Subject: Two-station welding positioner for robot cells

Hello,

We build robot welding cells, each fitted to one customer's site, and need a head-and-tail positioner with two stations and a pedestal for the robot. The robot welds at one station while a person loads the other, so each must turn independently, in either direction, without limit. We expect to take 40 a year.

Each station carries 5,000 kg of work and fixture, centred along its length, with the centre of gravity up to 250 mm above the mounting face. It turns at up to 2 r/min. Fixtures are up to 2,500 mm long, and the work needs a swing radius of 700 mm. For loading, the mounting face should be no higher than 1,100 mm above the floor.

The robot weighs 300 kg and reaches 2 m. Its foot takes four M16 screws on a 260 mm square, and its cables come up through the middle. Its foot should stand 900 to 1,200 mm above the floor. Robot and stations must keep their positions to each other when the floor settles.

The machine may cover 4.0 m across the stations by 4.5 m along them. It comes in through a door 2.5 m wide and may weigh 3,500 kg in all. The site sets M20 anchors.

The halls are at 5 to 40 °C, with spatter and grinding dust. Motors, switches and plugs must meet IP54. Supply is 380 V, three-phase, 50 Hz. Up to 350 A of welding current must return from the turning work to the power source without crossing bearings or reaching the frame.

The maker is a heavy fabrication and machine shop. Its gantry mill takes 2,440 mm in length.

Regards,
Cell engineering

The designer's answer:

**What 5 t above the axis asks for**

The load case that sizes the drive is the work on edge, with its weight beside the axis. If the mounting face lay on the axis, 49.05 kN x 0.25 m would ask 12,260 N m. I hang the fixture beam so that its top is 60 mm below the axis. The lever falls to 190 mm and the work asks 9,320 N m. The beam (315 kg, centre 127 mm below the axis) and its two end brackets give back about 550 N m, which leaves 8,770 N m. A deeper drop would save more torque but lengthen the brackets, and 60 is just enough for the drive below, if its maker confirms the rating.

Swing radius wants a high axis and loading wants a low one. At 1,025 mm the axis has 819 mm over the deck, and the beam's top stands at 965 mm.

**Two fixed stations on one H-shaped base**

A turntable that swaps the stations would carry both loads. With axes 1,400 mm apart, to clear two works of 700 mm radius, the outer corners of the drives' covers lie about 890 mm sideways and 2,025 mm lengthways, a circle of 4.4 m, and the robot would stand outside it. The floor space doesn't allow it. The tail must also carry its share of the weight: a head alone would see 49 kN x 1.5 m = 74 kN m of tilt, far beyond a compact reducer's bearings. So each station has a head column and a tail column, and the robot turns between stations.

The axes are 2,770 mm apart. Side beams and pedestal share one base, so a floor that settles evenly moves them together. The whole is 3,550 mm wide and cannot pass the door. The side beams therefore bolt to a cross frame 2,090 mm wide, with sixteen M16 and eight dowels.

Each side beam is two cold-formed channels, 180 x 70 x 6, with ribs and a 6 mm deck. The load comes down about 0.31 m inside the foot tabs: 28 kN x 0.31 m = 8.7 kN m, or 45 MPa in the two channels alone. Thin-walled sections keep the mass down.

**Getting 8,970 N m at 2 r/min inside a column**

A two-stage cycloidal reducer of ratio 171 is rated 4,900 N m at 15 r/min. For the same life at 2 r/min that becomes 4,900 x 7.5^0.3 = 8,970 N m. Its start-stop limit is 12,250 N m.

Directly behind it, a 25.5 N m motor would give well under half the torque needed. A spur stage of 29 and 116 teeth brings the ratio to 684. The motor then turns 1,368 r/min and could give 25.5 x 684 x 0.78 = 13,600 N m, so the reducer sets the limit and the servo drive is set to it. The spring brake holds 44 x 684 = 30,000 N m.

The spur stage also puts the motor 145 mm below the axis. Its front 88 mm lie inside the 500 x 250 column, and the rest stands out into a sheet cover.

**A beam that bends and a reducer that mustn't feel it**

The beam is a welded S355 box, 350 x 140, with an 18 mm top, 8 mm webs and a 15 mm floor. Under a central 5 t and its own weight it sees about 65 MPa, and its ends slope 3.4 mrad. By hand the 5 t alone sags it 3.5 mm; with its own weight and the brackets I estimate 4.2.

Bolted stiffly to the head, that slope would load the reducer's bearings, which allow 11.0 kN m. The weight alone takes 28 kN x 0.273 m = 7.6 kN m, measured to the far bearing's load point, which I take 215 mm behind the output face. A plain 28 mm faceplate could add several kN m and reach or pass the limit. A larger reducer would outgrow the column.

So the head's faceplate, of S690, is milled from behind to a web 10 mm thick and 360 wide, 50 mm long under the hub. Its stiffness is 210,000 x 360 x 10³ / (12 x 50) = 1.26e8 N mm/rad, which passes only 0.43 kN m. The bearings see 8.1 kN m. Torque runs in the web's plane: on edge, (8,970 + 28,000 x 0.185) N m over 216,000 mm³ gives 66 MPa.

**A tail that gives way to heat and sag**

The tail shaft runs in a 22220 spherical roller bearing, which lets the beam's end tilt. Its outer ring slides in the housing, 3 mm toward the beam and 7 mm away. A fixed ring would turn the beam's growth into thrust on the reducer.

**Keeping 350 A out of the bearings**

Phenolic laminate parts each head faceplate from its reducer and each tail housing from its column. Screws run in insulating sleeves. At the tail, current passes from the shaft to a bronze ring and three 120 A brushes, then by a 70 mm² cable to a socket.

The head's torque crosses the laminate by friction. Twelve M16 of class 12.9 at 320 N m give about 100 kN each; at a friction of 0.12 they hold 12 x 100 kN x 0.12 x 0.11 m = 15,800 N m when new. The weight's 28 kN also loads this joint: with 12,250 N m / 0.11 m = 111 kN from the peak torque, that makes up to 139 of 144 kN. Creep of the laminate can take more than the 3% left, so the lasting preload must be worked out before release, and more or larger screws drawn if it falls short.

**Plate, welds and late machining**

At 40 a year, frame, columns, brackets and beams are cut plate and section, welded and stress-relieved. Seats, pads and bores are machined afterwards, so welding distortion is cut away. Faces to be milled start 2 mm or so thicker. The beam's top is a 2,400 mm middle and two 230 mm ends: the gantry faces 2,440 mm in one setting, so the ends are faced flush in further ones. The side beams' pads are likewise milled one end at a time, and the column shims take up what error is left. Faceplate adapters, shafts and housings are turned, and the gear case is milled from aluminium. Reducers, motors, bearings, seals and sockets are bought; their flange patterns must be checked against the suppliers' drawings before seats are drilled.

**Cables that never turn**

Motor, encoder and zero switch all sit on the head column, so no cable crosses a turning joint. Leads plug into a plate on each column's outer side. A dog on the faceplate passes the zero switch once a turn.

**Assembly and service**

The side beams are bolted to the cross frame and levelled, then the columns are set on shims. The reducer goes in from the beam's side; gear case and motor go in through the 340 x 440 window in the column's back. The tail is built on the bench as a cartridge. Columns are shimmed and shifted until head and tail agree within 0.2 mm, and dowelled last. Ten M6 screws free a cover for access to motor or brushes.

**Check against the brief**

- Independent, endless turning: met; there are no stops or turning cables.
- 5,000 kg at 250 mm: not yet sure on torque, 8,770 of 8,970 N m. The margin is 2%, without the drag of seals and bearing, and the rating at 2 r/min is my own sum. The reducer's maker must confirm it; failing that, the beam must hang lower. Higher or off-centre work must be lighter.
- 2 r/min: met, with the motor at 1,368 of 1,500 r/min.
- Fixture length 2,500 mm: met, beam 2,860.
- Swing radius 700 mm: met, 819 over the deck.
- Mounting face under 1,100 mm: met, 965.
- Robot: M16 pattern met; 300 kg met at rest, 2.9 kN or 0.3 MPa in the pedestal's walls, but screws and pedestal must still be worked out for the moving robot's tilting moment, which its maker has to give; foot at 1,020 mm. The cable way is open through the middle, but the cross frame stands only 30 mm off the floor, so thick cables need a floor duct. Reach to the axis at a fixture's end is 1,866 mm in plan, so far seams must be turned toward the robot; to be tested with its real envelope.
- Positions kept on a settling floor: not shown. One base joins them, but its twelve anchors can twist it on an uneven floor. How far is to be worked out before release, and the frame stiffened if that is too much; then it is to be tested on site.
- Floor space: met for the machine, 3,550 x 4,050 mm. Work of 700 mm radius sweeps 4,170 mm across, 170 over the 4.0 m. This stays open: the buyer must say whether the cell can leave that room free, or the axes must move closer.
- Door: met, in parts; the widest is 2,090 mm.
- Mass: met by estimate. The nominal figure is 2,600 kg, and a sum over the pieces comes nearer 2,930.
- M20 anchors: met, 22 mm holes.
- 5 to 40 °C: the tail has float for it; drive temperature is to be tested.
- IP54: met for motors, switches and their plugs as bought. The welding-return socket has no stated rating and is to be checked. Columns and brush gear are open to dust and need cleaning. Grinding dust could also bridge the 3 mm laminate to the frame, so a shield over its edges has to be drawn.
- 380 V supply: to be tested. The 400 V motors run from servo drives in a separate cabinet, which isn't part of this design.
- 350 A return: not shown. The brush rating is 360 A only if the three brushes share it evenly, which nothing ensures. A fourth brush has to be added or the worst share worked out, and the 70 mm² cable's rating checked at 40 °C. Insulation is to be tested, over 1 megohm from beam to frame.
- Yearly 40: suits the processes; not costed.

The trade-offs I accept are these. The beam's sag repeats and must be taught in with the seams. A 5 t load standing 600 mm nearer the head brings its bearings to about 10.6 kN m, so that is the limit, if the maker confirms the load point I took. The flex web's root is its fatigue spot: I estimate 130 MPa there. S355 would bear about 190, a factor of 1.46, where a part that drops 5 t if it cracks needs 1.5. So the head faceplate is cut from S690, and its bracket is stress-relieved below that steel's tempering temperature. Its fatigue limit is about 0.45 x 770 MPa x 0.8 for the milled surface = 277 MPa, a factor of 2.1. The beam must stay in slings until both ends are screwed down, since hanging from the head alone would bend the web for good: 3.1 kN x 1.5 m over 6,000 mm³ is about 770 MPa, past even this steel's yield of 690. So two trestles come with each machine, 621 mm high with screwed feet, and as wide as the beam. They stand on the deck over the ribs 1,000 mm from its middle, and carry the beam, unloaded, whenever an end is unscrewed, also in service. They must be off the deck before the beam turns: its lower edges sweep 264 mm below the axis, and the trestles reach up to 198. The model doesn't show them. The brake could put 30,000 N m on a reducer that bears 12,250, so it mustn't catch a turning load. In an emergency stop the drive first ramps the load to rest in 0.5 s. Work with all its mass at 700 mm would add 5,000 x 0.7² x 0.42 rad/s² = 1,030 N m to the 8,770, and 9,800 is within the limit. Then the brake drops while the drive still holds, and 0.8 s after the button the stop circuit cuts the torque. The cabinet has to buffer the drive and the brake's 24 V for 1 s, so that a power cut ends in the same ramp. A drive that fails still drops the brake on a turning load, and that case isn't met. How much of the torque then reaches reducer and laminate is to be tested, and the reducer's maker must say what it bears in such a rare stop. If that is too little, a weaker brake or a slipping hub has to be worked out; the model has neither.

Please don't release the machine for building until the reducer's maker has answered, that case is settled, and the sums and drawings still owed above are done; the trestles must be there before the first beam is hung.

design.py (build123d, millimetres) builds the pieces and their assembly, and ends with product, the parts list, where each made piece names the folder of its shop programs. Its other words: bodies: what moves as one, the first standing still; joins: how the copies of a body hold; joints: a tree, each at 0 in the pose drawn; couples: gears, screws, belts and cables; cables: drawn only; order: each copy with the way it comes from, and how far; show: about six seconds of the product at work; carries: the load of its use; yearly: how many are made in a year; spec: the ratings, loads, sizes and flows of such a product; drives: what moves each axis; tools: tool points with their payload; unit: two parts of one bought reducer or screw; tolerances: datums, sizes and fits that matter, by piece. Part 1 of 3:

FILE: design.py
"""Twin-station head-tail welding positioner, 5 t, on an H base with a robot pedestal."""
import math

from build123d import *


# ---------------------------------------------------------------- patterns and standards


def grid(dx, dy, nx=2, ny=2):
    return [((i - (nx - 1) / 2) * dx, (j - (ny - 1) / 2) * dy) for i in range(nx) for j in range(ny)]


def polar(radius, angle):
    return radius * math.cos(math.radians(angle)), radius * math.sin(math.radians(angle))


def bolt_circle(diameter, count, start=0):
    return [polar(diameter / 2, start + 360 * k / count) for k in range(count)]


PITCH = {6: 1, 8: 1.25, 10: 1.5, 12: 1.75, 16: 2, 20: 2.5}  # ISO 261 coarse
TAP_DRILL = {6: 5, 8: 6.8, 10: 8.5, 12: 10.2, 16: 14, 20: 17.5}
CLEAR = {6: 7, 8: 9, 10: 11, 12: 13.5, 16: 18, 20: 22}
COUNTERBORE = {8: (15, 9), 10: (18, 20), 16: (26, 17)}  # diameter and depth for ISO 4762 heads
CAP_HEAD = {6: (10, 5), 8: (13, 6), 10: (16, 8), 12: (18, 10), 16: (24, 14), 20: (30, 17)}  # diameter, key
DRILL_PAST = 6  # a blind hole is drilled this much deeper than its thread
DOWEL_D, DOWEL_L = 16, 40
DOWEL_PRESS = 0.02  # the piece that keeps a dowel is reamed this much under size
LOCK_WASHER = {6: (6.1, 9.9, 1.6), 8: (8.1, 12.7, 2), 20: (20.2, 30.6, 4.5)}  # DIN 7980, pressed flat
THIN_NUT = {16: (19, 2.8), 18: (24, 4), 20: (24, 3), 32: (36, 4)}  # key and height of the lock nuts on switch and sockets
HEAVY_WASHER = {12: (13, 30, 6), 16: (17, 45, 6)}  # DIN 7349 for M12, hardened DIN 6340 for M16
END_WASHER = (13.5, 44, 4)  # ISO 7094 M12
PILOT_PLAY = 0.05  # comes off every spigot
CORD, GROOVE_W, GROOVE_DEPTH = 3.5, 4.8, 2.8  # static O-ring on a spigot, ISO 3601-2
PILOT_L = 12
GROOVE_AT = 5.4  # middle of the groove, from the spigot's shoulder
ABOVE, BELOW = (Align.CENTER, Align.CENTER, Align.MIN), (Align.CENTER, Align.CENTER, Align.MAX)

# ---------------------------------------------------------------- axes
STATION_X = 1385
AXIS_Z = 1025
TILT = 3
TOP_RPM = 2
MODULE, PINION_TEETH, WHEEL_TEETH, PRESSURE_ANGLE, BACKLASH = 2, 29, 116, 20, 0.08  # each gear's teeth are thinned by the backlash
REDUCER_RATIO, SPUR_RATIO = 171, WHEEL_TEETH / PINION_TEETH  # 684 in all: the motor runs at 1368 r/min
# The motor's 25.5 N m would give 13600 at the beam, at an efficiency of 0.78, and its brake holds 30000; so the reducer sets both limits.
REDUCER_TORQUE, REDUCER_RPM = 4900, 15
RATED_TORQUE = round(REDUCER_TORQUE * (REDUCER_RPM / TOP_RPM) ** 0.3)  # for the reducer's rated life at the top speed
PEAK_TORQUE = 12250  # the reducer's limit for starting and stopping, to which the servo drive is set
PAYLOAD_KG, PAYLOAD_HEIGHT = 5000, 250  # its centre of gravity stands up to this far above the beam's top

# ---------------------------------------------------------------- side beams
BASE_L, BASE_W = 3800, 640
TAB_W, TAB_L, TAB_T = 200, 165, 20
TAB_X, TAB_HOLE_X = 290, 62
ANCHOR_D = 22
RAIL_H, RAIL_LEG, RAIL_T = 180, 70, 6
RAIL_Z = TAB_T + RAIL_H / 2
RAIL_TOP = TAB_T + RAIL_H
BASE_END_T = 10
RAIL_L = BASE_L - 2 * BASE_END_T
PAD_L, PAD_T = 350, 20
PAD_Y = (BASE_L - PAD_L) / 2
DECK_L, DECK_T = BASE_L - 2 * PAD_L, 6
RIB_T = 8  # in columns and beams
BASE_RIB_T, RIB_HOLE, RIB_PLAY, RIB_SNIPE = 6, 90, 0.5, 15  # a rib butts on both webs, and clears the channels' flanges and inside bends

# ---------------------------------------------------------------- cross frame and pedestal
CROSS_Y, CROSS_W, CROSS_H, TUBE_WALL, TUBE_R = 400, 120, 180, 6, 12
BASE_RIB_Y = [end * y for end in (-1, 1) for y in (CROSS_Y, 1000, 1600)[::end]]  # the inner pair stands behind the cross members
CROSS_FOOT_W, CROSS_FOOT_L, CROSS_FOOT_T, CORNER_R = 150, 190, 30, 10
CROSS_FOOT_X, CROSS_FOOT_HOLE_Y = 310, 60
CROSS_Z = CROSS_FOOT_T + CROSS_H / 2
FLANGE_W, FLANGE_T = 220, 20
FLANGE_SCREWS = grid(170, 100)
FLANGE_DOWELS = grid(170, 0, 2, 1)
CROSS_HALF = STATION_X - BASE_W / 2 - FLANGE_T
CROSS_L = 2 * (CROSS_HALF - FLANGE_T)
TIE_X, TIE_W, TIE_H = 330, 80, 160
TIE_L = 2 * CROSS_Y - CROSS_W
PED_PAD_W, PED_PAD_T = 2 * TIE_X + TIE_W, 22
PED_PAD_Z = CROSS_FOOT_T + TIE_H
PED_FOOT_W, PED_FOOT_L, PED_FOOT_T = 500, 620, 28
PED_FOOT_Z = PED_PAD_Z + PED_PAD_T
PED_SCREWS = grid(440, 560)
PED_DOWELS = grid(440, 0, 2, 1)
PED_OPENING = 300  # way for the robot's cables
PED_W, PED_WALL = 370, 8
PED_TOP_Z, PED_TOP_W, PED_TOP_T, PED_TOP_HOLE = 1020, 460, 22, 200
PED_WALL_Z = PED_FOOT_Z + PED_FOOT_T
PED_WALL_H = PED_TOP_Z - PED_TOP_T - PED_WALL_Z
ROBOT_SCREWS = grid(260, 260)  # M16 for the robot's foot

# ---------------------------------------------------------------- columns
# On a column x runs across, y up from the axis, and u outward from the face that looks at the beam.
COLUMN_W, COLUMN_D, COLUMN_TOP = 500, 250, 1205
COLUMN_Y = 1620
FOOT_T = 22
SHIM_W, SHIM_T = 90, 2  # one under the front wall and one under the back; each is ground or made up with foil to line up head and tail
SHIM_Y = (PAD_L - SHIM_W) / 2
FOOT_Z = RAIL_TOP + PAD_T + SHIM_T
FOOT_SCREWS = grid(570, 280)
FOOT_DOWELS = grid(570, 0, 2, 1)
SHIM_HOLES = [(x, y - SHIM_Y) for x, y in FOOT_SCREWS if y > 0]
FOOT_OPENING = (400, 170)
FOOT_OPENING_Y = PAD_Y - COLUMN_Y - COLUMN_D / 2
OPENING_R = 20
RAIL_FLANGE_HOLES = [(BASE_W / 2 - x, end * PAD_Y + y) for end in (-1, 1) for x, y in FOOT_SCREWS + FOOT_DOWELS if x > 0]  # room for tap, reamer and screw tips
RAIL_WEB_HOLES = [(CROSS_Z - RAIL_Z + y, end * CROSS_Y + x) for end in (-1, 1) for x, y in FLANGE_SCREWS + FLANGE_DOWELS]
WALL_T, BACK_T = 10, 8
WALL_H = COLUMN_TOP - FOOT_Z - FOOT_T
WALL_TOP = COLUMN_TOP - AXIS_Z
WALL_MID = WALL_TOP - WALL_H / 2
INSIDE_W, INSIDE_D = COLUMN_W - 2 * WALL_T, COLUMN_D - WALL_T - BACK_T
INSIDE_U = WALL_T + INSIDE_D / 2
SLOT_W, SLOT_H, SLOT_R, SLOT_Y = 80, 255, 5, -40  # in the inner side of each head; the motor's warm air leaves by it
FRONT_HOLE = 332
WINDOW_W, WINDOW_H, WINDOW_Y = 340, 440, -115
COLUMN_RIB_Y, RIB_OPENING = -425, (320, 130)
SEAT_T, SEAT_H, SEAT_RECESS = 30, 350, 2
SEAT_MID = WALL_TOP - WALL_T - SEAT_H / 2
SEAT_U = WALL_T + SEAT_RECESS
SPOT_FACE_D = 328
SEAT_RELIEF_D, SEAT_RELIEF_L = 14.5, 8  # drilled at the mouths of some threads; clamp screws sink into them while the seat is faced
VENT_D = 8
SEAT_VENTS = grid(400, 240)  # they vent the lap behind the front wall

# ---------------------------------------------------------------- covers
# The tail columns take the same cover over their brush gear
SHEET_T, BEND_R = 2, 2
COVER_W, COVER_H, COVER_D, COVER_LIP = 376, 485, 155, 23
COVER_Y = -370  # its lower face, from the axis
COVER_SLOPE = 35
COVER_TOP_FLAT, COVER_BOTTOM_FLAT = 102, 36
COVER_HOLE = 80  # lets air in to the motor, and condensate out
LIP_SCREW = 13
WRAP_SCREWS = [(x, COVER_H / 2 + y) for x, y in grid(250, COVER_H + 2 * LIP_SCREW)]
CHEEK_SCREWS = [(COVER_W / 2 + LIP_SCREW, COVER_H / 2 + y) for _, y in grid(0, 176, 1, 3)]
COVER_SCREWS = [(x, COVER_Y + y) for x, y in WRAP_SCREWS + CHEEK_SCREWS + [(-x, y) for x, y in CHEEK_SCREWS]]

# ---------------------------------------------------------------- drive
# Cycloidal reducer of size 500; its sizes run from the face of the flange that lies on the seat. Its gears and main bearings aren't drawn
CASE_D, CASE_FLANGE_D, CASE_FLANGE_T, CASE_BORE = 284, 325, 30, 236
CASE_FRONT, CASE_REAR, CASE_GROOVE_Z = -64, 48, 41
CARRIER_FRONT, CARRIER_D, CARRIER_REAR, CARRIER_REAR_D = -69, 245, 68, 228
CASE_CIRCLE = 304
CASE_SCREWS = bolt_circle(CASE_CIRCLE, 24)  # through holes; the case has no others
OUTPUT_U = SEAT_U + CARRIER_FRONT
OUTPUT_PILOT = 100
OUTPUT_SCREWS = bolt_circle(170, 16, 11.25)  # the reducer is ordered with this pattern in its carrier
CARRIER_TAP_DEPTH = 27
# Servo motor with the 180 flange: spigot 114.3, four M12 on 200, shaft 35 x 79, key DIN 6885 10 x 8.
MOTOR_SQUARE, MOTOR_CORNERS, MOTOR_FLANGE_T, MOTOR_L = 180, 230, 18, 232
MOTOR_SPIGOT, MOTOR_SHAFT_D, MOTOR_SHAFT_L, MOTOR_SHOULDER = 114.3, 35, 79, -5
MOTOR_SCREWS = bolt_circle(200, 4, 45)
MOTOR_Y = -MODULE * (PINION_TEETH + WHEEL_TEETH) / 2
POWER_PORT, ENCODER_PORT = (270, 112, 120, 36), (270, 80, 213, 22)  # angle, radius of the mouth, z, thread
PORT_THREAD_L, PLUG_L, PLUG_REACH = 10, 44, 45
# The motor adapter is the case of the spur stage. Its sizes run from the reducer's rear face, on which four screws into the seat draw it.
MOTOR_ADAPTER_U = SEAT_U + CASE_REAR
MOTOR_ADAPTER_D, MOTOR_ADAPTER_L, REGISTER_L = 330, 102, 16
MOTOR_ADAPTER_SCREWS = [polar(CASE_CIRCLE / 2, angle) for angle in (22.5, 157.5, 232.5, 307.5)]
MOTOR_U = MOTOR_ADAPTER_U + MOTOR_ADAPTER_L
MOTOR_TAPS, MOTOR_TAP_DEPTH, MOTOR_REGISTER_L = [(x, MOTOR_Y + y) for x, y in MOTOR_SCREWS], 25, 5
WHEEL_ROOM_D, WHEEL_ROOM_L, PINION_ROOM_D, PINION_ROOM_Z = 244, 48, 68, 7
INPUT_BEARING, INPUT_BEARING_Z = (30, 62, 23.8), 56  # 3206: bore, outside, width
INPUT_BEARING_END = INPUT_BEARING_Z + INPUT_BEARING[2]
CIRCLIP_D, CIRCLIP_T, CIRCLIP_GROOVE_W = 65, 2, 2.15  # DIN 472 62
INPUT_STOP_D, SEALING_CAP_D, SEALING_CAP_T = 50, 52, 7
# Grease goes in amid the output, passes the whole reducer and the spur stage, and comes out at the vent, at three quarters of the reducer's height.
# Old grease is pushed out the same way, through the drain under the pinion. The ports are M10 x 1.
VENT_PORT, DRAIN_Z, GREASE_DRILL, GREASE_TAP_DEPTH, GREASE_WAY_D = (85, 75), 16, 9, 10, 5
DRAIN_Y = MOTOR_Y - MOTOR_CORNERS / 2
WHEEL_Z, WHEEL_W, WHEEL_HUB_D = 24, 20, 46
WHEEL_L = INPUT_BEARING_Z - WHEEL_Z
WHEEL_HOLES, WHEEL_HOLE_D = bolt_circle(140, 6), 25  # grease passes them
PINION_W, PINION_L, PINION_HUB_D = 24, 75, 50
PINION_Z = MOTOR_SHOULDER - PINION_L  # from the motor's flange
SHAFT_TAP_DEPTH = 25  # M12, in the ends of motor shaft and input gear; both stop short of their washers
INPUT_GEAR_END = 79
MOTOR_KEY, WHEEL_KEY = (10, 8, 56, 12.5, -46), (8, 7, 28, 11, WHEEL_Z + WHEEL_L / 2)  # width, height, length, x of its floor, z of its middle
KEYWAY_PLAY = 0.3

# ---------------------------------------------------------------- insulation
# Laminate parts each beam from its reducer and each tail housing from its column, so that welding current has no way through a bearing.
INSULATION_T = 3
SLEEVE = {12: (12.2, 13.8, 28), 16: (16.2, 17.8, 30)}  # bore, outside and length of the sleeve round each screw there
SLEEVE_CLEAR = {12: 14.5, 16: 18.5}
BUSH_WALL, BUSH_L, LAMINATE_PLAY = 4, 17, 0.2  # the play comes off the laminate's outside, which swells in damp air

# ---------------------------------------------------------------- faceplates and beams
ADAPTER_D, OUTPUT_ADAPTER_T = 270, 32
CENTRE_HOLE = 60
FACE_PILOT, FACE_PILOT_L = 120, 5
COLLAR_BORE, OUTPUT_SPIGOT_L = FACE_PILOT - 2 * INSULATION_T, 7
FACE_SCREWS = bolt_circle(220, 12)
FACE_DOWEL, HEAD_DOWEL_D = polar(115, 285), 12  # the head's dowel stands in a laminate bush
FACEPLATE_W, FACEPLATE_DROP, FACEPLATE_T = 360, 340, 28
FACE_BACK_U = OUTPUT_U - OUTPUT_ADAPTER_T - INSULATION_T
FACEPLATE_U = FACE_BACK_U - FACEPLATE_T
# The head's faceplate is a flex plate: between its hub and its foot it is milled from behind to a thin web, which is a hinge for the beam's sag.
# So the reducer's main bearings carry the beam's end and don't clamp it. Weight and torque pass in the web's plane, with no play
# It is cut from S690, since S355 would leave the web's root a factor of only 1.46 against fatigue. Its bracket is stress-relieved below that steel's tempering temperature
FLEX_WEB_T, FLEX_WEB_L, FLEX_ROOT_R = 10, 50, 5  # the length is that under the hub
FLEX_FOOT_Y = -ADAPTER_D / 2 - FLEX_WEB_L  # the welds of shelf and gussets end below this, on the thick foot
BEAM_L, BEAM_W, BEAM_H, BEAM_DROP = 2860, 350, 140, 60
BEAM_TOP_T, BEAM_WEB_T, BEAM_FLOOR_T = 18, 8, 15
BEAM_PAD_L, BEAM_PAD_T, BEAM_PAD_PROUD = 230, 22, 2
BEAM_PAD_Y = (BEAM_L - BEAM_PAD_L) / 2
BEAM_MIDDLE_L = BEAM_L - 2 * BEAM_PAD_L  # the top is three plates, bevelled, butt-welded and faced flush, since the gantry takes 2440
BEAM_INSIDE = BEAM_W - 2 * BEAM_WEB_T
BEAM_WEB_H = BEAM_H - BEAM_TOP_T - BEAM_PAD_PROUD
BEAM_END_H = BEAM_H - BEAM_TOP_T - BEAM_PAD_T
BEAM_RIB_H = BEAM_WEB_H - BEAM_FLOOR_T - 4  # the ribs stop short of the floor, which is in tension
BEAM_RIB_Y, BEAM_RIB_HOLE = (-600, 0, 600), 60  # ribs and ends have the hole, through which slag is blown out
BEAM_SCREWS = grid(230, 170)  # M20 10.9 at 450 N m
BEAM_DOWELS = grid(230, 0, 2, 1)
FIXTURE_HOLES = grid(200, 100, 2, 28)  # M12 for the fixture
FIXTURE_DOWELS = grid(280, 500, 2, 6)  # 16 H7, for a fixture's round pin and diamond pin
MIDDLE_HOLES, MIDDLE_DOWELS = ([(x, y) for x, y in points if abs(y) < BEAM_MIDDLE_L / 2] for points in (FIXTURE_HOLES, FIXTURE_DOWELS))
END_HOLES, END_DOWELS = ([(x, y + BEAM_PAD_Y) for x, y in points if y < -BEAM_MIDDLE_L / 2] for points in (FIXTURE_HOLES, FIXTURE_DOWELS))
SHELF_L, SHELF_T = 300, 18
SHELF_LAND, SHELF_LAND_T = 60, 20  # left as rolled, so that cutter and spindle clear the faceplate
SHELF_Y = -BEAM_DROP - BEAM_H - SHELF_T
SHELF_PAD_Y = COLUMN_Y + FACEPLATE_U - SHELF_L / 2 - BEAM_PAD_Y
SHELF_SCREWS, SHELF_DOWELS = ([(x, SHELF_PAD_Y + y) for x, y in points] for points in (BEAM_SCREWS, BEAM_DOWELS))
GUSSET_X, GUSSET_T, GUSSET_L, GUSSET_H, GUSSET_KNEE, GUSSET_TOE = 150, 15, 285, 104, 140, 10

# ---------------------------------------------------------------- tailstock
HOUSING_U = SEAT_U - INSULATION_T
SHAFT_OVERHANG = 59  # from the housing's seat to the shaft's flange face
SHAFT_U = HOUSING_U - SHAFT_OVERHANG
ADAPTER_T = SHAFT_U - FACE_BACK_U
SHAFT_SCREWS = bolt_circle(160, 12, 15)
BEARING_D, BEARING_OD, BEARING_W, BEARING_PRESS = 100, 180, 46, 0.02  # spherical roller bearing 22220, seats m5 and H7
SHAFT_FLANGE_D, SHAFT_FLANGE_T, SHAFT_SHOULDER_D, SHAFT_END_D, SHAFT_BORE = 200, 25, 120, 90, 50
BEARING_Z, SHAFT_L = 54, 151
NUT_Z, NUT_D, NUT_W, NUT_PITCH = BEARING_Z + BEARING_W, 130, 20, 2  # KMK 20, M100 x 2
RELIEF_D, RELIEF_Z, RELIEF_W, THREAD_END = 96, 97, 5, NUT_Z + NUT_W
HOUSING_FLANGE_D, HOUSING_FLANGE_T, HOUSING_D, HOUSING_L = 280, 26, 220, 56
HOUSING_PLAY = 0.2  # the bearing aligns itself
BUSH_D = HOUSING_D + 2 * BUSH_WALL
HOUSING_SCREWS = bolt_circle(250, 8, 22.5)
FRONT_SEAL, REAR_SEAL = (SHAFT_SHOULDER_D, 150, 12), (SHAFT_END_D, 120, 12)  # DIN 3760; the front lip faces out and lets old grease pass
FRONT_STOP_D, REAR_STOP_D = 135, 92  # the shoulders that the seals stop on; with the beam off, the rear one stops the shaft's tilt at 1.1 degrees
BEARING_ROOM_Z = -8  # leaves the outer ring 3 to float toward the beam, and 7 away from it, where load and heat push it; all that turns has 1 more
CAP_D, CAP_T, CAP_SPIGOT_L, CAP_CIRCLE = 218, 28, 8, 196
NUT_ROOM_D, NUT_ROOM_Z = 150, 13
CAP_GREASE_ANGLE, CAP_GREASE_Z, CAP_GREASE_DEPTH = 255, 8, 16
CAP_U = HOUSING_U + HOUSING_L
CAP_SCREWS = bolt_circle(CAP_CIRCLE, 6)
SMALL_TAP_DEPTH = 19

# ---------------------------------------------------------------- welding return
COLLECTOR_D, COLLECTOR_T, COLLECTOR_LIP = 145, 16, 4
COLLECTOR_U = SHAFT_U + SHAFT_L
COLLECTOR_SCREWS = bolt_circle(70, 4, 45)
BRUSH_D, BRUSH_L = 25, 32
BRUSH_U = COLLECTOR_U + COLLECTOR_T
BRUSHES = bolt_circle(115, 3, 90)
POSTS = bolt_circle(CAP_CIRCLE, 3, 30)
POST_D, POST_L, SLEEVE_D, SLEEVE_HOLE, INSULATOR_T = 22, 36, 13.6, 14, 6
POST_WASHER = (8.4, 16, 1.6)  # ISO 7089; the post screws get 3 N m, which the laminate bears for good
BRUSH_PLATE_T = 10
BRUSH_PLATE_U = CAP_U + CAP_T + POST_L
HOLDER_U = BRUSH_PLATE_U + BRUSH_PLATE_T
HOLDER_THREAD, FINE_PITCH, HOLDER_HEX, HOLDER_HEX_L, HOLDER_NOSE, HOLDER_L = 36, 1.5, 41, 14, 14, 46
HOLDER_BORE, HOLDER_FLOOR, HOLDER_RELIEF, HOLDER_RELIEF_D, LEAD_HOLE = 25.2, 4, 3, 33.5, 14  # a brush's lug passes the hole
HOLDER_CORNERS, HOLDER_BODY_D = 48, 34
SPRING_D, SPRING_WIRE, SPRING_COILS, SPRING_FREE = 20, 1.6, 6, 47  # 23 N on each brush
SPRING_L = HOLDER_U + HOLDER_L - HOLDER_FLOOR - BRUSH_U - BRUSH_L
LEAD_CIRCLE, LEAD_ANGLES = 176, (120, 240, 0)
LEAD_SCREWS = [polar(LEAD_CIRCLE / 2, a) for a in LEAD_ANGLES]
RETURN_SCREW = polar(LEAD_CIRCLE / 2, 300)
LUG_T, LUG_REACH, LUG_H = 1.5, 12, 14
RETURN_LUG_T, RETURN_LUG_L, RETURN_LUG_D = 4, 50, 18

# ---------------------------------------------------------------- zero switch and sockets
SWITCH_Y, SWITCH_D, SWITCH_L, SWITCH_HOLE, SWITCH_GAP = -290, 18, 60, 34, 4  # M18 x 1
GUARD_D, GUARD_L, GUARD_FLANGE_D, GUARD_FLANGE_T = 32, 35, 70, 8
GUARD_SCREWS = grid(52, 0, 2, 1)
SWITCH_U = -GUARD_L  # flush; the gap is set by the thread and held by the nut
DOG_D = 30
DOG_L = SWITCH_U - SWITCH_GAP - FACE_BACK_U
DOG_TAP_DEPTH = 15
EARTH_SCREW = (0, -325)
# The sockets look out of each column's outer side, away from the arc, with free air in front of them.
SOCKET_PLATE_W, SOCKET_PLATE_H, SOCKET_PLATE_T, SOCKET_Y = 200, 100, 5, -320
SOCKET_PLATE_SCREWS, SOCKET_OPENING = grid(180, 80), (160, 60, 10)
SIDE_TAPS = [(x, SOCKET_Y + y) for x, y in SOCKET_PLATE_SCREWS]
SOCKET_DEPTH, SOCKET_PITCH = 30, 58
POWER_SOCKET, ENCODER_SOCKET, SWITCH_SOCKET, RETURN_SOCKET = (0, 32), (SOCKET_PITCH, 20), (-SOCKET_PITCH, 16), (0, 32)  # x, thread of pitch 1.5
HEAD_FRONT_TAPS = [(x, SWITCH_Y + y) for x, y in GUARD_SCREWS] + [EARTH_SCREW]

# ---------------------------------------------------------------- half sections of the turned pieces
# Each is an outside and an inside, both with z rising: (diameter, z) or (diameter, z, chamfer).


def grooved(bore, z):
    """The groove for an O-ring, with its middle at z, in a spigot for that bore."""
    d, root, near, far = bore - PILOT_PLAY, bore - 2 * GROOVE_DEPTH, z - GROOVE_W / 2, z + GROOVE_W / 2
    return [(d, near), (root, near), (root, far), (d, far)]


def tip_diameter(teeth):
    return MODULE * (teeth + 2)


OUTPUT_FACE_Z = -OUTPUT_ADAPTER_T - OUTPUT_SPIGOT_L
OUTPUT_ADAPTER_SECTION = (
    [(COLLAR_BORE - PILOT_PLAY, OUTPUT_FACE_Z, 1), (COLLAR_BORE - PILOT_PLAY, -OUTPUT_ADAPTER_T), (ADAPTER_D, -OUTPUT_ADAPTER_T, 1), (ADAPTER_D, 0, 1),
     (OUTPUT_PILOT - PILOT_PLAY, 0), *grooved(OUTPUT_PILOT, GROOVE_AT), (OUTPUT_PILOT - PILOT_PLAY, PILOT_L, 1)],
    [(10, OUTPUT_FACE_Z), (10, OUTPUT_FACE_Z + GREASE_TAP_DEPTH), (GREASE_DRILL, OUTPUT_FACE_Z + GREASE_TAP_DEPTH), (GREASE_DRILL, PILOT_L)])
ADAPTER_SECTION = (
    [(FACE_PILOT - PILOT_PLAY, -ADAPTER_T - FACE_PILOT_L, 1), (FACE_PILOT - PILOT_PLAY, -ADAPTER_T), (ADAPTER_D, -ADAPTER_T, 1),
     (ADAPTER_D, 0, 1), (OUTPUT_PILOT - PILOT_PLAY, 0), (OUTPUT_PILOT - PILOT_PLAY, PILOT_L, 1)],
    [(CENTRE_HOLE, -ADAPTER_T - FACE_PILOT_L, 1), (CENTRE_HOLE, PILOT_L, 1)])
WHEEL_SECTION = (
    [(tip_diameter(WHEEL_TEETH), 0, 0.5), (tip_diameter(WHEEL_TEETH), WHEEL_W, 0.5), (WHEEL_HUB_D, WHEEL_W), (WHEEL_HUB_D, WHEEL_L, 1)],
    [(INPUT_BEARING[0], 0, 0.5), (INPUT_BEARING[0], WHEEL_L, 0.5)])
PINION_SECTION = (
    [(tip_diameter(PINION_TEETH), PINION_Z, 1), (tip_diameter(PINION_TEETH), PINION_Z + PINION_W, 0.5), (PINION_HUB_D, PINION_Z + PINION_W), (PINION_HUB_D, MOTOR_SHOULDER, 1)],
    [(MOTOR_SHAFT_D, PINION_Z, 0.5), (MOTOR_SHAFT_D, MOTOR_SHOULDER, 0.5)])
DISC_SECTION = (
    [(FACE_PILOT - LAMINATE_PLAY, -FACE_PILOT_L), (FACE_PILOT - LAMINATE_PLAY, 0), (ADAPTER_D, 0), (ADAPTER_D, INSULATION_T)],
    [(COLLAR_BORE, -FACE_PILOT_L), (COLLAR_BORE, INSULATION_T)])
BUSH_SECTION = (
    [(HOUSING_FLANGE_D, -INSULATION_T), (HOUSING_FLANGE_D, 0), (BUSH_D - LAMINATE_PLAY, 0), (BUSH_D - LAMINATE_PLAY, BUSH_L)],
    [(HOUSING_D, -INSULATION_T), (HOUSING_D, BUSH_L)])
DOWEL_BUSH_SECTION = ([(DOWEL_D + 2 * DOWEL_PRESS, 0), (DOWEL_D + 2 * DOWEL_PRESS, FACEPLATE_T, 0.5)], [(HEAD_DOWEL_D, 0), (HEAD_DOWEL_D, FACEPLATE_T)])
SHAFT_SECTION = (
    [(SHAFT_FLANGE_D, 0, 1), (SHAFT_FLANGE_D, SHAFT_FLANGE_T, 1), (SHAFT_SHOULDER_D, SHAFT_FLANGE_T, 2), (SHAFT_SHOULDER_D, BEARING_Z, 1.5),
     (BEARING_D + BEARING_PRESS, BEARING_Z), (BEARING_D + BEARING_PRESS, RELIEF_Z), (RELIEF_D, RELIEF_Z), (RELIEF_D, RELIEF_Z + RELIEF_W),
     (BEARING_D, RELIEF_Z + RELIEF_W), (BEARING_D, THREAD_END, 1.5), (SHAFT_END_D, THREAD_END), (SHAFT_END_D, SHAFT_L, 1)],
    [(OUTPUT_PILOT, 0, 1), (OUTPUT_PILOT, PILOT_L + 1), (SHAFT_BORE, PILOT_L + 1, 1), (SHAFT_BORE, SHAFT_L)])
HOUSING_SECTION = (
    [(HOUSING_FLANGE_D, -HOUSING_FLANGE_T, 1), (HOUSING_FLANGE_D, 0, 1), (HOUSING_D - HOUSING_PLAY, 0), (HOUSING_D - HOUSING_PLAY, HOUSING_L, 1)],
    [(FRONT_SEAL[1], -HOUSING_FLANGE_T, 1), (FRONT_SEAL[1], FRONT_SEAL[2] - HOUSING_FLANGE_T), (FRONT_STOP_D, FRONT_SEAL[2] - HOUSING_FLANGE_T),
     (FRONT_STOP_D, BEARING_ROOM_Z), (BEARING_OD, BEARING_ROOM_Z), (BEARING_OD, HOUSING_L, 1)])
CAP_SECTION = (
    [(BEARING_OD - PILOT_PLAY, -CAP_SPIGOT_L, 1), (BEARING_OD - PILOT_PLAY, 0), (CAP_D, 0, 1), (CAP_D, CAP_T, 1)],
    [(NUT_ROOM_D, -CAP_SPIGOT_L, 1), (NUT_ROOM_D, NUT_ROOM_Z), (REAR_STOP_D, NUT_ROOM_Z), (REAR_STOP_D, CAP_T - REAR_SEAL[2]),
     (REAR_SEAL[1], CAP_T - REAR_SEAL[2]), (REAR_SEAL[1], CAP_T, 1)])
COLLECTOR_SECTION = (
    [(COLLECTOR_D, -COLLECTOR_LIP, 1), (COLLECTOR_D, COLLECTOR_T, 1)],
    [(SHAFT_END_D + PILOT_PLAY, -COLLECTOR_LIP, 0.5), (SHAFT_END_D + PILOT_PLAY, 0), (SHAFT_BORE, 0), (SHAFT_BORE, COLLECTOR_T, 1)])
HOLDER_SECTION = (
    [(HOLDER_THREAD, -HOLDER_NOSE, 1.2), (HOLDER_THREAD, -HOLDER_RELIEF), (HOLDER_RELIEF_D, -HOLDER_RELIEF), (HOLDER_RELIEF_D, 0),
     (HOLDER_CORNERS, 0), (HOLDER_CORNERS, HOLDER_HEX_L), (HOLDER_BODY_D, HOLDER_HEX_L), (HOLDER_BODY_D, HOLDER_L, 1)],
    [(HOLDER_BORE, -HOLDER_NOSE, 0.5), (HOLDER_BORE, HOLDER_L - HOLDER_FLOOR), (LEAD_HOLE, HOLDER_L - HOLDER_FLOOR), (LEAD_HOLE, HOLDER_L)])
POST_SECTION = (
    [(POST_D, 0), (POST_D, POST_L, 0.5), (SLEEVE_D, POST_L), (SLEEVE_D, POST_L + BRUSH_PLATE_T - 0.5, 0.5)],
    [(CLEAR[8], 0), (CLEAR[8], POST_L + BRUSH_PLATE_T - 0.5)])
INSULATOR_SECTION = ([(POST_D, 0), (POST_D, INSULATOR_T, 0.5)], [(CLEAR[8], 0), (CLEAR[8], INSULATOR_T)])
GUARD_SECTION = (
    [(GUARD_D, -GUARD_L, 1), (GUARD_D, -GUARD_FLANGE_T), (GUARD_FLANGE_D, -GUARD_FLANGE_T, 0.5), (GUARD_FLANGE_D, 0, 0.5)],
    [(SWITCH_D, -GUARD_L), (SWITCH_D, 0)])
DOG_SECTION = (
    [(DOG_D, 0), (DOG_D, DOG_L, 1)],
    [(CLEAR[8], 0), (CLEAR[8], DOG_L - COUNTERBORE[8][1]), (COUNTERBORE[8][0], DOG_L - COUNTERBORE[8][1]), (COUNTERBORE[8][0], DOG_L)])


def chamfered(section):
    """The outside and the inside as (radius, z), each chamfer worked into two corners."""
    outside, inside = section
    loop = [(p[0] / 2, p[1], p[2] if len(p) > 2 else 0) for p in outside + inside[::-1]]
    corners = []
    for k, (r, z, c) in enumerate(loop):
        beside = [(q[0] - r, q[1] - z) for q in (loop[k - 1], loop[(k + 1) % len(loop)])]
        corners.append([(r + c * a / math.hypot(a, b), z + c * b / math.hypot(a, b)) for a, b in beside] if c else [(r, z)])
    return sum(corners[:len(outside)], []), sum(corners[len(outside):], [])[::-1]


def half_section(section):
    outside, inside = chamfered(section)
    with BuildSketch(Plane.XZ) as sketch:
        Polygon(*outside, *inside[::-1], align=None)
    return sketch.sketch


def radial(diameter, angle, z):
    """A place on a round skin, with z pointing out of it."""
    return Plane((*polar(diameter / 2, angle), z), x_dir=(*polar(1, angle - 90), 0), z_dir=(*polar(1, angle), 0)).location


def blind_taps(points, size, z, depth):
    """Tapped holes that go down from the face at z, with the tap drill running on below the thread."""
    with BuildPart(mode=Mode.PRIVATE) as tool:
        Cylinder(size / 2, depth, align=BELOW)
        Cylinder(TAP_DRILL[size] / 2, depth + DRILL_PAST, align=BELOW)
    return [Pos(x, y, z) * tool.part for x, y in points]


# ---------------------------------------------------------------- side beams and cross frame


def rail(inner):
    """Channel along z with its web on y = 0; the flange at +x is the upper one."""
    with BuildPart() as part:
        with BuildSketch():
            Rectangle(RAIL_H, RAIL_LEG, align=(Align.CENTER, Align.MIN))
            with Locations((0, RAIL_T)):
                Rectangle(RAIL_H - 2 * RAIL_T, RAIL_LEG, align=(Align.CENTER, Align.MIN), mode=Mode.SUBTRACT)
        extrude(amount=RAIL_L / 2, both=True)
        with BuildSketch(Plane.YZ.offset(RAIL_H / 2)):
            with Locations(*RAIL_FLANGE_HOLES):
                Circle(CLEAR[20] / 2)
        extrude(amount=-RAIL_T, mode=Mode.SUBTRACT)
        if inner:
            with BuildSketch(Plane.XZ):
                with Locations(*RAIL_WEB_HOLES):
                    Circle(CLEAR[16] / 2)
            extrude(amount=-RAIL_T, mode=Mode.SUBTRACT)
    return part.part


def make_inner_rail():
    return rail(True)


def make_outer_rail():
    return rail(False)


def plate(width, length, thickness):
    with BuildPart() as part:
        with BuildSketch():
            Rectangle(width, length)
        extrude(amount=thickness)
    return part.part


def make_deck():
    return plate(BASE_W, DECK_L, DECK_T)


def make_base_end():
    return plate(BASE_W, RAIL_H, BASE_END_T)


def make_base_rib():
    with BuildPart() as part:
        with BuildSketch() as sketch:
            Rectangle(BASE_W - 2 * RAIL_T, RAIL_H - 2 * (RAIL_T + RIB_PLAY))
            chamfer(sketch.vertices(), RIB_SNIPE)
            Rectangle(BASE_W - 2 * (RAIL_LEG + BASE_RIB_T), RAIL_H)
            with GridLocations(BASE_W / 4, 0, 3, 1):
                Circle(RIB_HOLE / 2, mode=Mode.SUBTRACT)
        extrude(amount=BASE_RIB_T)
    return part.part


def column_plate(thickness, screw_hole, dowel_hole):
    with BuildPart() as part:
        with BuildSketch():
            Rectangle(BASE_W, PAD_L)
            with Locations((0, FOOT_OPENING_Y)):
                RectangleRounded(*FOOT_OPENING, OPENING_R, mode=Mode.SUBTRACT)
        extrude(amount=thickness)
        with Locations(*FOOT_SCREWS):
            Hole(screw_hole / 2)
        with Locations(*FOOT_DOWELS):
            Hole(dowel_hole / 2)
    return part.part


def make_column_pad():
    return column_plate(PAD_T, 20, DOWEL_D - DOWEL_PRESS)


def make_foot_tab():
    with BuildPart() as part:
        with BuildSketch():
            Rectangle(TAB_W, TAB_L)
            with Locations((TAB_HOLE_X, 0)):
                Circle(ANCHOR_D / 2, mode=Mode.SUBTRACT)
        extrude(amount=TAB_T)
    return part.part


def flange(screw_hole, dowel_hole):
    with BuildPart() as part:
        with BuildSketch():
            Rectangle(FLANGE_W, CROSS_H)
        extrude(amount=FLANGE_T)
        with Locations(*FLANGE_SCREWS):
            Hole(screw_hole / 2)
        with Locations(*FLANGE_DOWELS):
            Hole(dowel_hole / 2)
    return part.part


def make_nut_plate():
    return flange(16, DOWEL_D - DOWEL_PRESS)


def make_cross_flange():
    return flange(CLEAR[16], DOWEL_D)


def tube(width, height, length):
    with BuildPart() as part:
        with BuildSketch():
            RectangleRounded(width, height, TUBE_R)
            RectangleRounded(width - 2 * TUBE_WALL, height - 2 * TUBE_WALL, TUBE_R - TUBE_WALL, mode=Mode.SUBTRACT)
        extrude(amount=length / 2, both=True)
        with BuildSketch(Plane.XZ.offset(height / 2)):  # vent in the underside
            Circle(VENT_D / 2)
        extrude(amount=-TUBE_WALL, mode=Mode.SUBTRACT)
    return part.part


def make_cross_member():
    return tube(CROSS_W, CROSS_H, CROSS_L)


def make_tie():
    return tube(TIE_W, TIE_H, TIE_L)


def make_cross_foot():
    with BuildPart() as part:
        with BuildSketch():
            RectangleRounded(CROSS_FOOT_W, CROSS_FOOT_L, CORNER_R)
        extrude(amount=CROSS_FOOT_T)
        with Locations((0, CROSS_FOOT_HOLE_Y)):
            Hole(ANCHOR_D / 2)
    return part.part


def make_pedestal_pad():
    with BuildPart() as part:
        with BuildSketch():
            Rectangle(PED_PAD_W, TIE_L)
            RectangleRounded(PED_OPENING, PED_OPENING, OPENING_R, mode=Mode.SUBTRACT)
        extrude(amount=PED_PAD_T)
        with Locations(*PED_SCREWS):
            Hole(16 / 2)
        with Locations(*PED_DOWELS):
            Hole((DOWEL_D - DOWEL_PRESS) / 2)
    return part.part

# ---------------------------------------------------------------- pedestal


def make_pedestal_foot():
    with BuildPart() as part:
        with BuildSketch():
            RectangleRounded(PED_FOOT_W, PED_FOOT_L, CORNER_R)
            RectangleRounded(PED_OPENING, PED_OPENING, OPENING_R, mode=Mode.SUBTRACT)
        extrude(amount=PED_FOOT_T)
        with Locations(Plane.XY.offset(PED_FOOT_T)), Locations(*PED_SCREWS):
            CounterBoreHole(CLEAR[16] / 2, COUNTERBORE[16][0] / 2, COUNTERBORE[16][1])
        with Locations(*PED_DOWELS):
            Hole(DOWEL_D / 2)
    return part.part


def make_pedestal_front():
    return plate(PED_W, PED_WALL_H, PED_WALL)


def make_pedestal_side():
    return plate(PED_W - 2 * PED_WALL, PED_WALL_H, PED_WALL)


def make_pedestal_top():
    with BuildPart() as part:
        with BuildSketch():
            RectangleRounded(PED_TOP_W, PED_TOP_W, CORNER_R)
            Circle(PED_TOP_HOLE / 2, mode=Mode.SUBTRACT)
        extrude(amount=PED_TOP_T)
        with Locations(*ROBOT_SCREWS):
            Hole(16 / 2)
    return part.part

# ---------------------------------------------------------------- columns


def make_column_foot():
    return column_plate(FOOT_T, CLEAR[20], DOWEL_D)


def make_column_shim():
    with BuildPart() as part:
        with BuildSketch():
            Rectangle(BASE_W, SHIM_W)
            with Locations(*SHIM_HOLES):
                Circle(CLEAR[20] / 2, mode=Mode.SUBTRACT)
        extrude(amount=SHIM_T)
    return part.part


def column_front(head):
    with BuildPart() as part:
        with BuildSketch():
            with Locations((0, WALL_MID)):
                Rectangle(COLUMN_W, WALL_H)
            Circle(FRONT_HOLE / 2, mode=Mode.SUBTRACT)
        extrude(amount=WALL_T)
        if head:
            with Locations((0, SWITCH_Y)):
                Hole(SWITCH_HOLE / 2)
            with Locations(*HEAD_FRONT_TAPS):
                Hole(6 / 2)
    return part.part


def make_head_front():
    return column_front(True)


def make_tail_front():
    return column_front(False)


def column_side(head):
    with BuildPart() as part:
        with BuildSketch():
            with Locations((0, WALL_MID)):
                Rectangle(INSIDE_D, WALL_H)
            if head:
                with Locations((0, SLOT_Y)):
                    RectangleRounded(SLOT_W, SLOT_H, SLOT_R, mode=Mode.SUBTRACT)
        extrude(amount=WALL_T)
    return part.part


def make_head_side():
    return column_side(True)


def make_tail_side():
    return column_side(False)


def make_outer_side():
    with BuildPart() as part:
        add(column_side(False))
        with BuildSketch():
            with Locations((0, SOCKET_Y)):
                RectangleRounded(*SOCKET_OPENING)
        extrude(amount=WALL_T, mode=Mode.SUBTRACT)
        with Locations(*SIDE_TAPS):
            Hole(6 / 2)
    return part.part


def make_column_back():
    with BuildPart() as part:
        with BuildSketch():
            with Locations((0, WALL_MID)):
                Rectangle(COLUMN_W, WALL_H)
            with Locations((0, WINDOW_Y)):
                RectangleRounded(WINDOW_W, WINDOW_H, OPENING_R, mode=Mode.SUBTRACT)
        extrude(amount=BACK_T)
        with Locations(*COVER_SCREWS):
            Hole(6 / 2)
    return part.part


def make_column_top():
    return plate(INSIDE_W, INSIDE_D, WALL_T)


def make_column_rib():
    with BuildPart() as part:
        with BuildSketch():
            Rectangle(INSIDE_W, INSIDE_D)
            RectangleRounded(*RIB_OPENING, OPENING_R, mode=Mode.SUBTRACT)
        extrude(amount=RIB_T)
    return part.part


def seat(bore, taps, relieved):
    """Welded behind the front wall, then faced, bored and tapped, with the column standing on its faced foot."""
    with BuildPart() as part:
        with BuildSketch():
            with Locations((0, SEAT_MID)):
                Rectangle(INSIDE_W, SEAT_H)
        extrude(amount=SEAT_T)
        Cylinder(SPOT_FACE_D / 2, SEAT_RECESS, align=ABOVE, mode=Mode.SUBTRACT)
        Hole(bore / 2)
        chamfer(part.edges().filter_by(GeomType.CIRCLE).filter_by(lambda e: abs(e.radius - bore / 2) < 0.01).sort_by(Axis.Z)[0], 0.5)
        for size, points in taps.items():
            with Locations(*points):
                Hole(size / 2)
        with Locations(*relieved):
            Cylinder(SEAT_RELIEF_D / 2, SEAT_RELIEF_L, align=ABOVE, mode=Mode.SUBTRACT)
            with Locations((0, 0, SEAT_RELIEF_L)):
                Cone(SEAT_RELIEF_D / 2, 0, 0.3 * SEAT_RELIEF_D, align=ABOVE, mode=Mode.SUBTRACT)  # the drill's point
        with Locations(*SEAT_VENTS):
            Hole(VENT_D / 2)
    return part.part


def make_reducer_seat():
    return seat(CASE_D, {12: CASE_SCREWS, 10: MOTOR_ADAPTER_SCREWS}, MOTOR_ADAPTER_SCREWS)


def make_bearing_seat():
    return seat(BUSH_D, {12: HOUSING_SCREWS}, HOUSING_SCREWS)

# ---------------------------------------------------------------- covers: x across, y up from the lower face, z out from the column


def cover_corners(inset):
    """(y, z) of the four corners round the cover's nose, from below to above, inset from its outer skin."""
    slope = math.radians(COVER_SLOPE)
    low, high = ((COVER_D - flat) * math.tan(slope) for flat in (COVER_BOTTOM_FLAT, COVER_TOP_FLAT))
    blunt, sharp = inset * math.tan(slope / 2), inset * math.tan(math.pi / 4 - slope / 2)
    return [(inset, COVER_BOTTOM_FLAT - blunt), (low + sharp, COVER_D - inset),
            (COVER_H - high - sharp, COVER_D - inset), (COVER_H - inset, COVER_TOP_FLAT - blunt)]

def make_cover_wrap():
    outer = [(-COVER_LIP, SHEET_T), (0, SHEET_T), *cover_corners(0), (COVER_H, SHEET_T), (COVER_H + COVER_LIP, SHEET_T)]
    inner = [(-COVER_LIP, 0), (SHEET_T, 0), *cover_corners(SHEET_T), (COVER_H - SHEET_T, 0), (COVER_H + COVER_LIP, 0)]
    small, large = BEND_R, BEND_R + SHEET_T
    (y0, z0), (y1, z1) = cover_corners(0)[:2]
    with BuildPart() as part:
        with BuildSketch(Plane.YZ):
            with BuildLine():
                FilletPolyline(*outer, radius=[small, large, large, large, large, small])
                FilletPolyline(*inner, radius=[large, small, small, small, small, large])
                Line(outer[0], inner[0])
                Line(outer[-1], inner[-1])
            make_face()
        extrude(amount=COVER_W / 2, both=True)
        with Locations(*WRAP_SCREWS):
            Hole(CLEAR[6] / 2, 2 * SHEET_T)
        with BuildSketch(Plane((0, (y0 + y1) / 2, (z0 + z1) / 2), x_dir=(1, 0, 0), z_dir=(0, z0 - z1, y1 - y0))):
            Circle(COVER_HOLE / 2)
        extrude(amount=2 * SHEET_T, both=True, mode=Mode.SUBTRACT)
    return part.part


def cheek_outline():
    """The cheek fills the inside of the wrap; (y, z) from where its bend ends."""
    root = BEND_R + SHEET_T
    with BuildSketch(mode=Mode.PRIVATE) as sketch:
        with BuildLine():
            FilletPolyline((SHEET_T, root), *cover_corners(SHEET_T), (COVER_H - SHEET_T, root), radius=BEND_R)
            Line((SHEET_T, root), (COVER_H - SHEET_T, root))
        make_face()
    return sketch.sketch


def cheek(side):
    root, x = BEND_R + SHEET_T, COVER_W / 2
    with BuildPart() as part:
        extrude(Plane.YZ.offset(x) * cheek_outline(), SHEET_T, dir=(-1, 0, 0))
        with BuildSketch(Plane.XZ.offset(-SHEET_T)):
            with Locations((x + BEND_R, root)):
                Circle(root)
                Circle(BEND_R, mode=Mode.SUBTRACT)
                Rectangle(root, root, align=Align.MAX, mode=Mode.INTERSECT)
            with Locations((x + BEND_R, 0)):
                Rectangle(COVER_LIP - BEND_R, SHEET_T, align=Align.MIN)
        extrude(amount=2 * SHEET_T - COVER_H)
        with Locations(*CHEEK_SCREWS):
            Hole(CLEAR[6] / 2)
        if side < 0:
            mirror(about=Plane.YZ, mode=Mode.REPLACE)
    return part.part


def make_right_cheek():
    return cheek(1)


def make_left_cheek():
    return cheek(-1)


def socket_plate(*sockets):
    with BuildPart() as part:
        with BuildSketch():
            RectangleRounded(SOCKET_PLATE_W, SOCKET_PLATE_H, SOCKET_PLATE_T)
            with Locations(*SOCKET_PLATE_SCREWS):
                Circle(CLEAR[6] / 2, mode=Mode.SUBTRACT)
        extrude(amount=SOCKET_PLATE_T)
        for x, thread in sockets:
            with Locations((x, 0)):
                Hole(thread / 2)
    return part.part


def make_head_socket_plate():
    return socket_plate(POWER_SOCKET, ENCODER_SOCKET, SWITCH_SOCKET)


def make_tail_socket_plate():
    return socket_plate(RETURN_SOCKET)

# ---------------------------------------------------------------- spur stage


def motor_adapter_outline():
    """Round the reducer, round the motor, and straight between."""
    large, small = MOTOR_ADAPTER_D / 2, MOTOR_CORNERS / 2
    lean = math.degrees(math.asin((large - small) / MOTOR_Y))
    (x0, y0), (x1, y1) = polar(large, lean), polar(small, lean)
    with BuildSketch(mode=Mode.PRIVATE) as sketch:
        with BuildLine():
            ThreePointArc((x0, y0), (0, large), (-x0, y0))
            Line((-x0, y0), (-x1, MOTOR_Y + y1))
            ThreePointArc((-x1, MOTOR_Y + y1), (0, DRAIN_Y), (x1, MOTOR_Y + y1))
            Line((x1, MOTOR_Y + y1), (x0, y0))
        make_face()
    return sketch.sketch


def make_motor_adapter():
    outer_ring, groove, cap = INPUT_BEARING[1], INPUT_BEARING_Z - CIRCLIP_GROOVE_W, MOTOR_ADAPTER_L - SEALING_CAP_T
    wheel_side = [(CASE_D, -REGISTER_L), (CASE_D, 0), (WHEEL_ROOM_D, 0), (WHEEL_ROOM_D, WHEEL_ROOM_L), (outer_ring, WHEEL_ROOM_L), (outer_ring, groove),
                  (CIRCLIP_D, groove), (CIRCLIP_D, INPUT_BEARING_Z), (outer_ring, INPUT_BEARING_Z), (outer_ring, INPUT_BEARING_END),
                  (INPUT_STOP_D, INPUT_BEARING_END), (INPUT_STOP_D, cap), (SEALING_CAP_D, cap), (SEALING_CAP_D, MOTOR_ADAPTER_L)]
    back = Plane.XY.offset(MOTOR_ADAPTER_L)
    with BuildPart() as part:
        extrude(Plane.XY.offset(-REGISTER_L) * motor_adapter_outline(), REGISTER_L + MOTOR_ADAPTER_L, dir=(0, 0, 1))
        revolve(half_section((wheel_side, [(0, -REGISTER_L), (0, MOTOR_ADAPTER_L)])), Axis.Z, mode=Mode.SUBTRACT)
        with Locations(back), Locations((0, MOTOR_Y)):
            CounterBoreHole(PINION_ROOM_D / 2, MOTOR_SPIGOT / 2, MOTOR_REGISTER_L, MOTOR_ADAPTER_L - PINION_ROOM_Z)
        mouths = ((CASE_D, -REGISTER_L), (outer_ring, WHEEL_ROOM_L), (SEALING_CAP_D, MOTOR_ADAPTER_L), (MOTOR_SPIGOT, MOTOR_ADAPTER_L))
        chamfer([edge for edge in part.edges().filter_by(GeomType.CIRCLE) if (round(2 * edge.radius, 2), round(edge.arc_center.Z, 2)) in mouths], 1)
        with Locations(back), Locations(*MOTOR_ADAPTER_SCREWS):
            CounterBoreHole(CLEAR[10] / 2, COUNTERBORE[10][0] / 2, COUNTERBORE[10][1])
        add(blind_taps(MOTOR_TAPS, 12, MOTOR_ADAPTER_L, MOTOR_TAP_DEPTH), mode=Mode.SUBTRACT)
        for port, depth in ((vent_mouth(), MOTOR_ADAPTER_L - WHEEL_ROOM_L), (drain_mouth(), MOTOR_CORNERS / 2)):
            with Locations(port):
                CounterBoreHole(GREASE_DRILL / 2, 10 / 2, GREASE_TAP_DEPTH, depth)
    return part.part


def vent_mouth():
    return Pos(*VENT_PORT, MOTOR_ADAPTER_L)


def drain_mouth():
    return radial(-2 * DRAIN_Y, 270, DRAIN_Z)


def tooth_gaps(teeth):
    """The gaps of an involute spur gear that has a tooth on +x."""
    pitch, angle = MODULE * teeth / 2, math.radians(PRESSURE_ANGLE)
    base, root, beyond = pitch * math.cos(angle), pitch - 1.25 * MODULE, pitch + 1.1 * MODULE

    def flank(radius, side):
        roll = math.acos(min(base / radius, 1))
        half_gap = (math.pi * MODULE / 2 + BACKLASH) / (2 * pitch) + math.tan(roll) - roll - math.tan(angle) + angle
        return polar(radius, side * math.degrees(half_gap))

    with BuildSketch(mode=Mode.PRIVATE) as gap:
        with BuildLine():
            for side in (-1, 1):
                ThreePointArc(*(flank(radius, side) for radius in (max(base, root), pitch, beyond)))
                if base > root:
                    Line(flank(root, side), flank(base, side))
            for radius in (root, beyond):
                Line(flank(radius, -1), flank(radius, 1))
        make_face()
    with BuildSketch(mode=Mode.PRIVATE) as gaps:
        with PolarLocations(0, teeth, 180 / teeth):
            add(gap.sketch)
    return gaps.sketch


def keyway_reach(key):
    return key[3] + key[1] + KEYWAY_PLAY


def gear(section, teeth, z, width, key):
    with BuildPart() as part:
        revolve(half_section(section), Axis.Z)
        extrude(Plane.XY.offset(z) * tooth_gaps(teeth), width, dir=(0, 0, 1), mode=Mode.SUBTRACT)
        with BuildSketch(Plane.XY.offset(z)):
            Rectangle(keyway_reach(key), key[0], align=(Align.MIN, Align.CENTER))
        extrude(amount=section[1][-1][1] - z, mode=Mode.SUBTRACT)
    return part.part


def make_pinion():
    return gear(PINION_SECTION, PINION_TEETH, PINION_Z, PINION_W, MOTOR_KEY)


def make_wheel():
    with BuildPart() as part:
        add(gear(WHEEL_SECTION, WHEEL_TEETH, 0, WHEEL_W, WHEEL_KEY))
        with Locations(*WHEEL_HOLES):
            Hole(WHEEL_HOLE_D / 2)
    return part.part

# ---------------------------------------------------------------- adapters, insulation, faceplate bracket and beam


def hub_adapter(section, thickness, screws, dowel_d):
    with BuildPart() as part:
        revolve(half_section(section), Axis.Z)
        with Locations(*[Plane((x, y, -thickness), z_dir=(0, 0, -1)) for x, y in screws]):
            CounterBoreHole(CLEAR[16] / 2, COUNTERBORE[16][0] / 2, COUNTERBORE[16][1])
        with Locations(*FACE_SCREWS):
            Hole(16 / 2)
        with Locations(FACE_DOWEL):
            Hole((dowel_d - DOWEL_PRESS) / 2)
    return part.part


def make_output_adapter():
    return hub_adapter(OUTPUT_ADAPTER_SECTION, OUTPUT_ADAPTER_T, OUTPUT_SCREWS, HEAD_DOWEL_D)


def make_faceplate_adapter():
    return hub_adapter(ADAPTER_SECTION, ADAPTER_T, SHAFT_SCREWS, DOWEL_D)


def make_insulating_disc():
    with BuildPart() as part:
        revolve(half_section(DISC_SECTION), Axis.Z)
        with Locations(*FACE_SCREWS):
            Hole(SLEEVE_CLEAR[16] / 2)
        with Locations(FACE_DOWEL):
            Hole(CLEAR[HEAD_DOWEL_D] / 2)
    return part.part


def make_insulating_bush():
    with BuildPart() as part:
        revolve(half_section(BUSH_SECTION), Axis.Z)
        with Locations(*HOUSING_SCREWS):
            Hole(SLEEVE_CLEAR[12] / 2)
    return part.part


def make_dowel_bush():
    return turned(DOWEL_BUSH_SECTION)


def make_faceplate():
    with BuildPart() as part:
        with BuildSketch():
            Circle(FACEPLATE_W / 2)
            Rectangle(FACEPLATE_W, FACEPLATE_DROP, align=(Align.CENTER, Align.MAX))
            Circle(CENTRE_HOLE / 2, mode=Mode.SUBTRACT)
        extrude(amount=FACEPLATE_T)
        with Locations((0, 0, FACEPLATE_T)):
            Cylinder(FACE_PILOT / 2, FACE_PILOT_L + 1, align=BELOW, mode=Mode.SUBTRACT)
        chamfer(part.edges().filter_by(GeomType.CIRCLE).filter_by(lambda e: abs(e.radius - FACE_PILOT / 2) < 0.01).sort_by(Axis.Z)[-1], 0.5)
        with Locations(*FACE_SCREWS):
            Hole(SLEEVE_CLEAR[16] / 2)
        with Locations(FACE_DOWEL):
            Hole(DOWEL_D / 2)
    return part.part


def make_head_faceplate():
    with BuildPart() as part:
        add(make_faceplate())
        with BuildSketch(Plane.XY.offset(FLEX_WEB_T)):
            with Locations((0, FLEX_FOOT_Y)):
                Rectangle(2 * FACEPLATE_W, 2 * FACEPLATE_W, align=(Align.CENTER, Align.MIN))
            Circle(ADAPTER_D / 2, mode=Mode.SUBTRACT)
        extrude(amount=FACEPLATE_T, mode=Mode.SUBTRACT)
        web = part.faces().filter_by(Plane.XY).filter_by(lambda face: abs(face.center().Z - FLEX_WEB_T) < 0.01)[0]
        fillet([*web.inner_wires()[0].edges(), web.edges().sort_by(Axis.Y)[0]], FLEX_ROOT_R)
        add(blind_taps([(0, SWITCH_Y)], 8, FACEPLATE_T, DOG_TAP_DEPTH), mode=Mode.SUBTRACT)
    return part.part


def make_shelf():
    with BuildPart() as part:
        with BuildSketch():
            Rectangle(BEAM_W, SHELF_L)
        extrude(amount=SHELF_T)
        with Locations((0, (SHELF_LAND - SHELF_L) / 2)):
            Box(BEAM_W, SHELF_LAND, SHELF_LAND_T, align=ABOVE)
        with Locations(*SHELF_SCREWS):
            Hole(CLEAR[20] / 2)
        with Locations(*SHELF_DOWELS):
            Hole((DOWEL_D - DOWEL_PRESS) / 2)
    return part.part
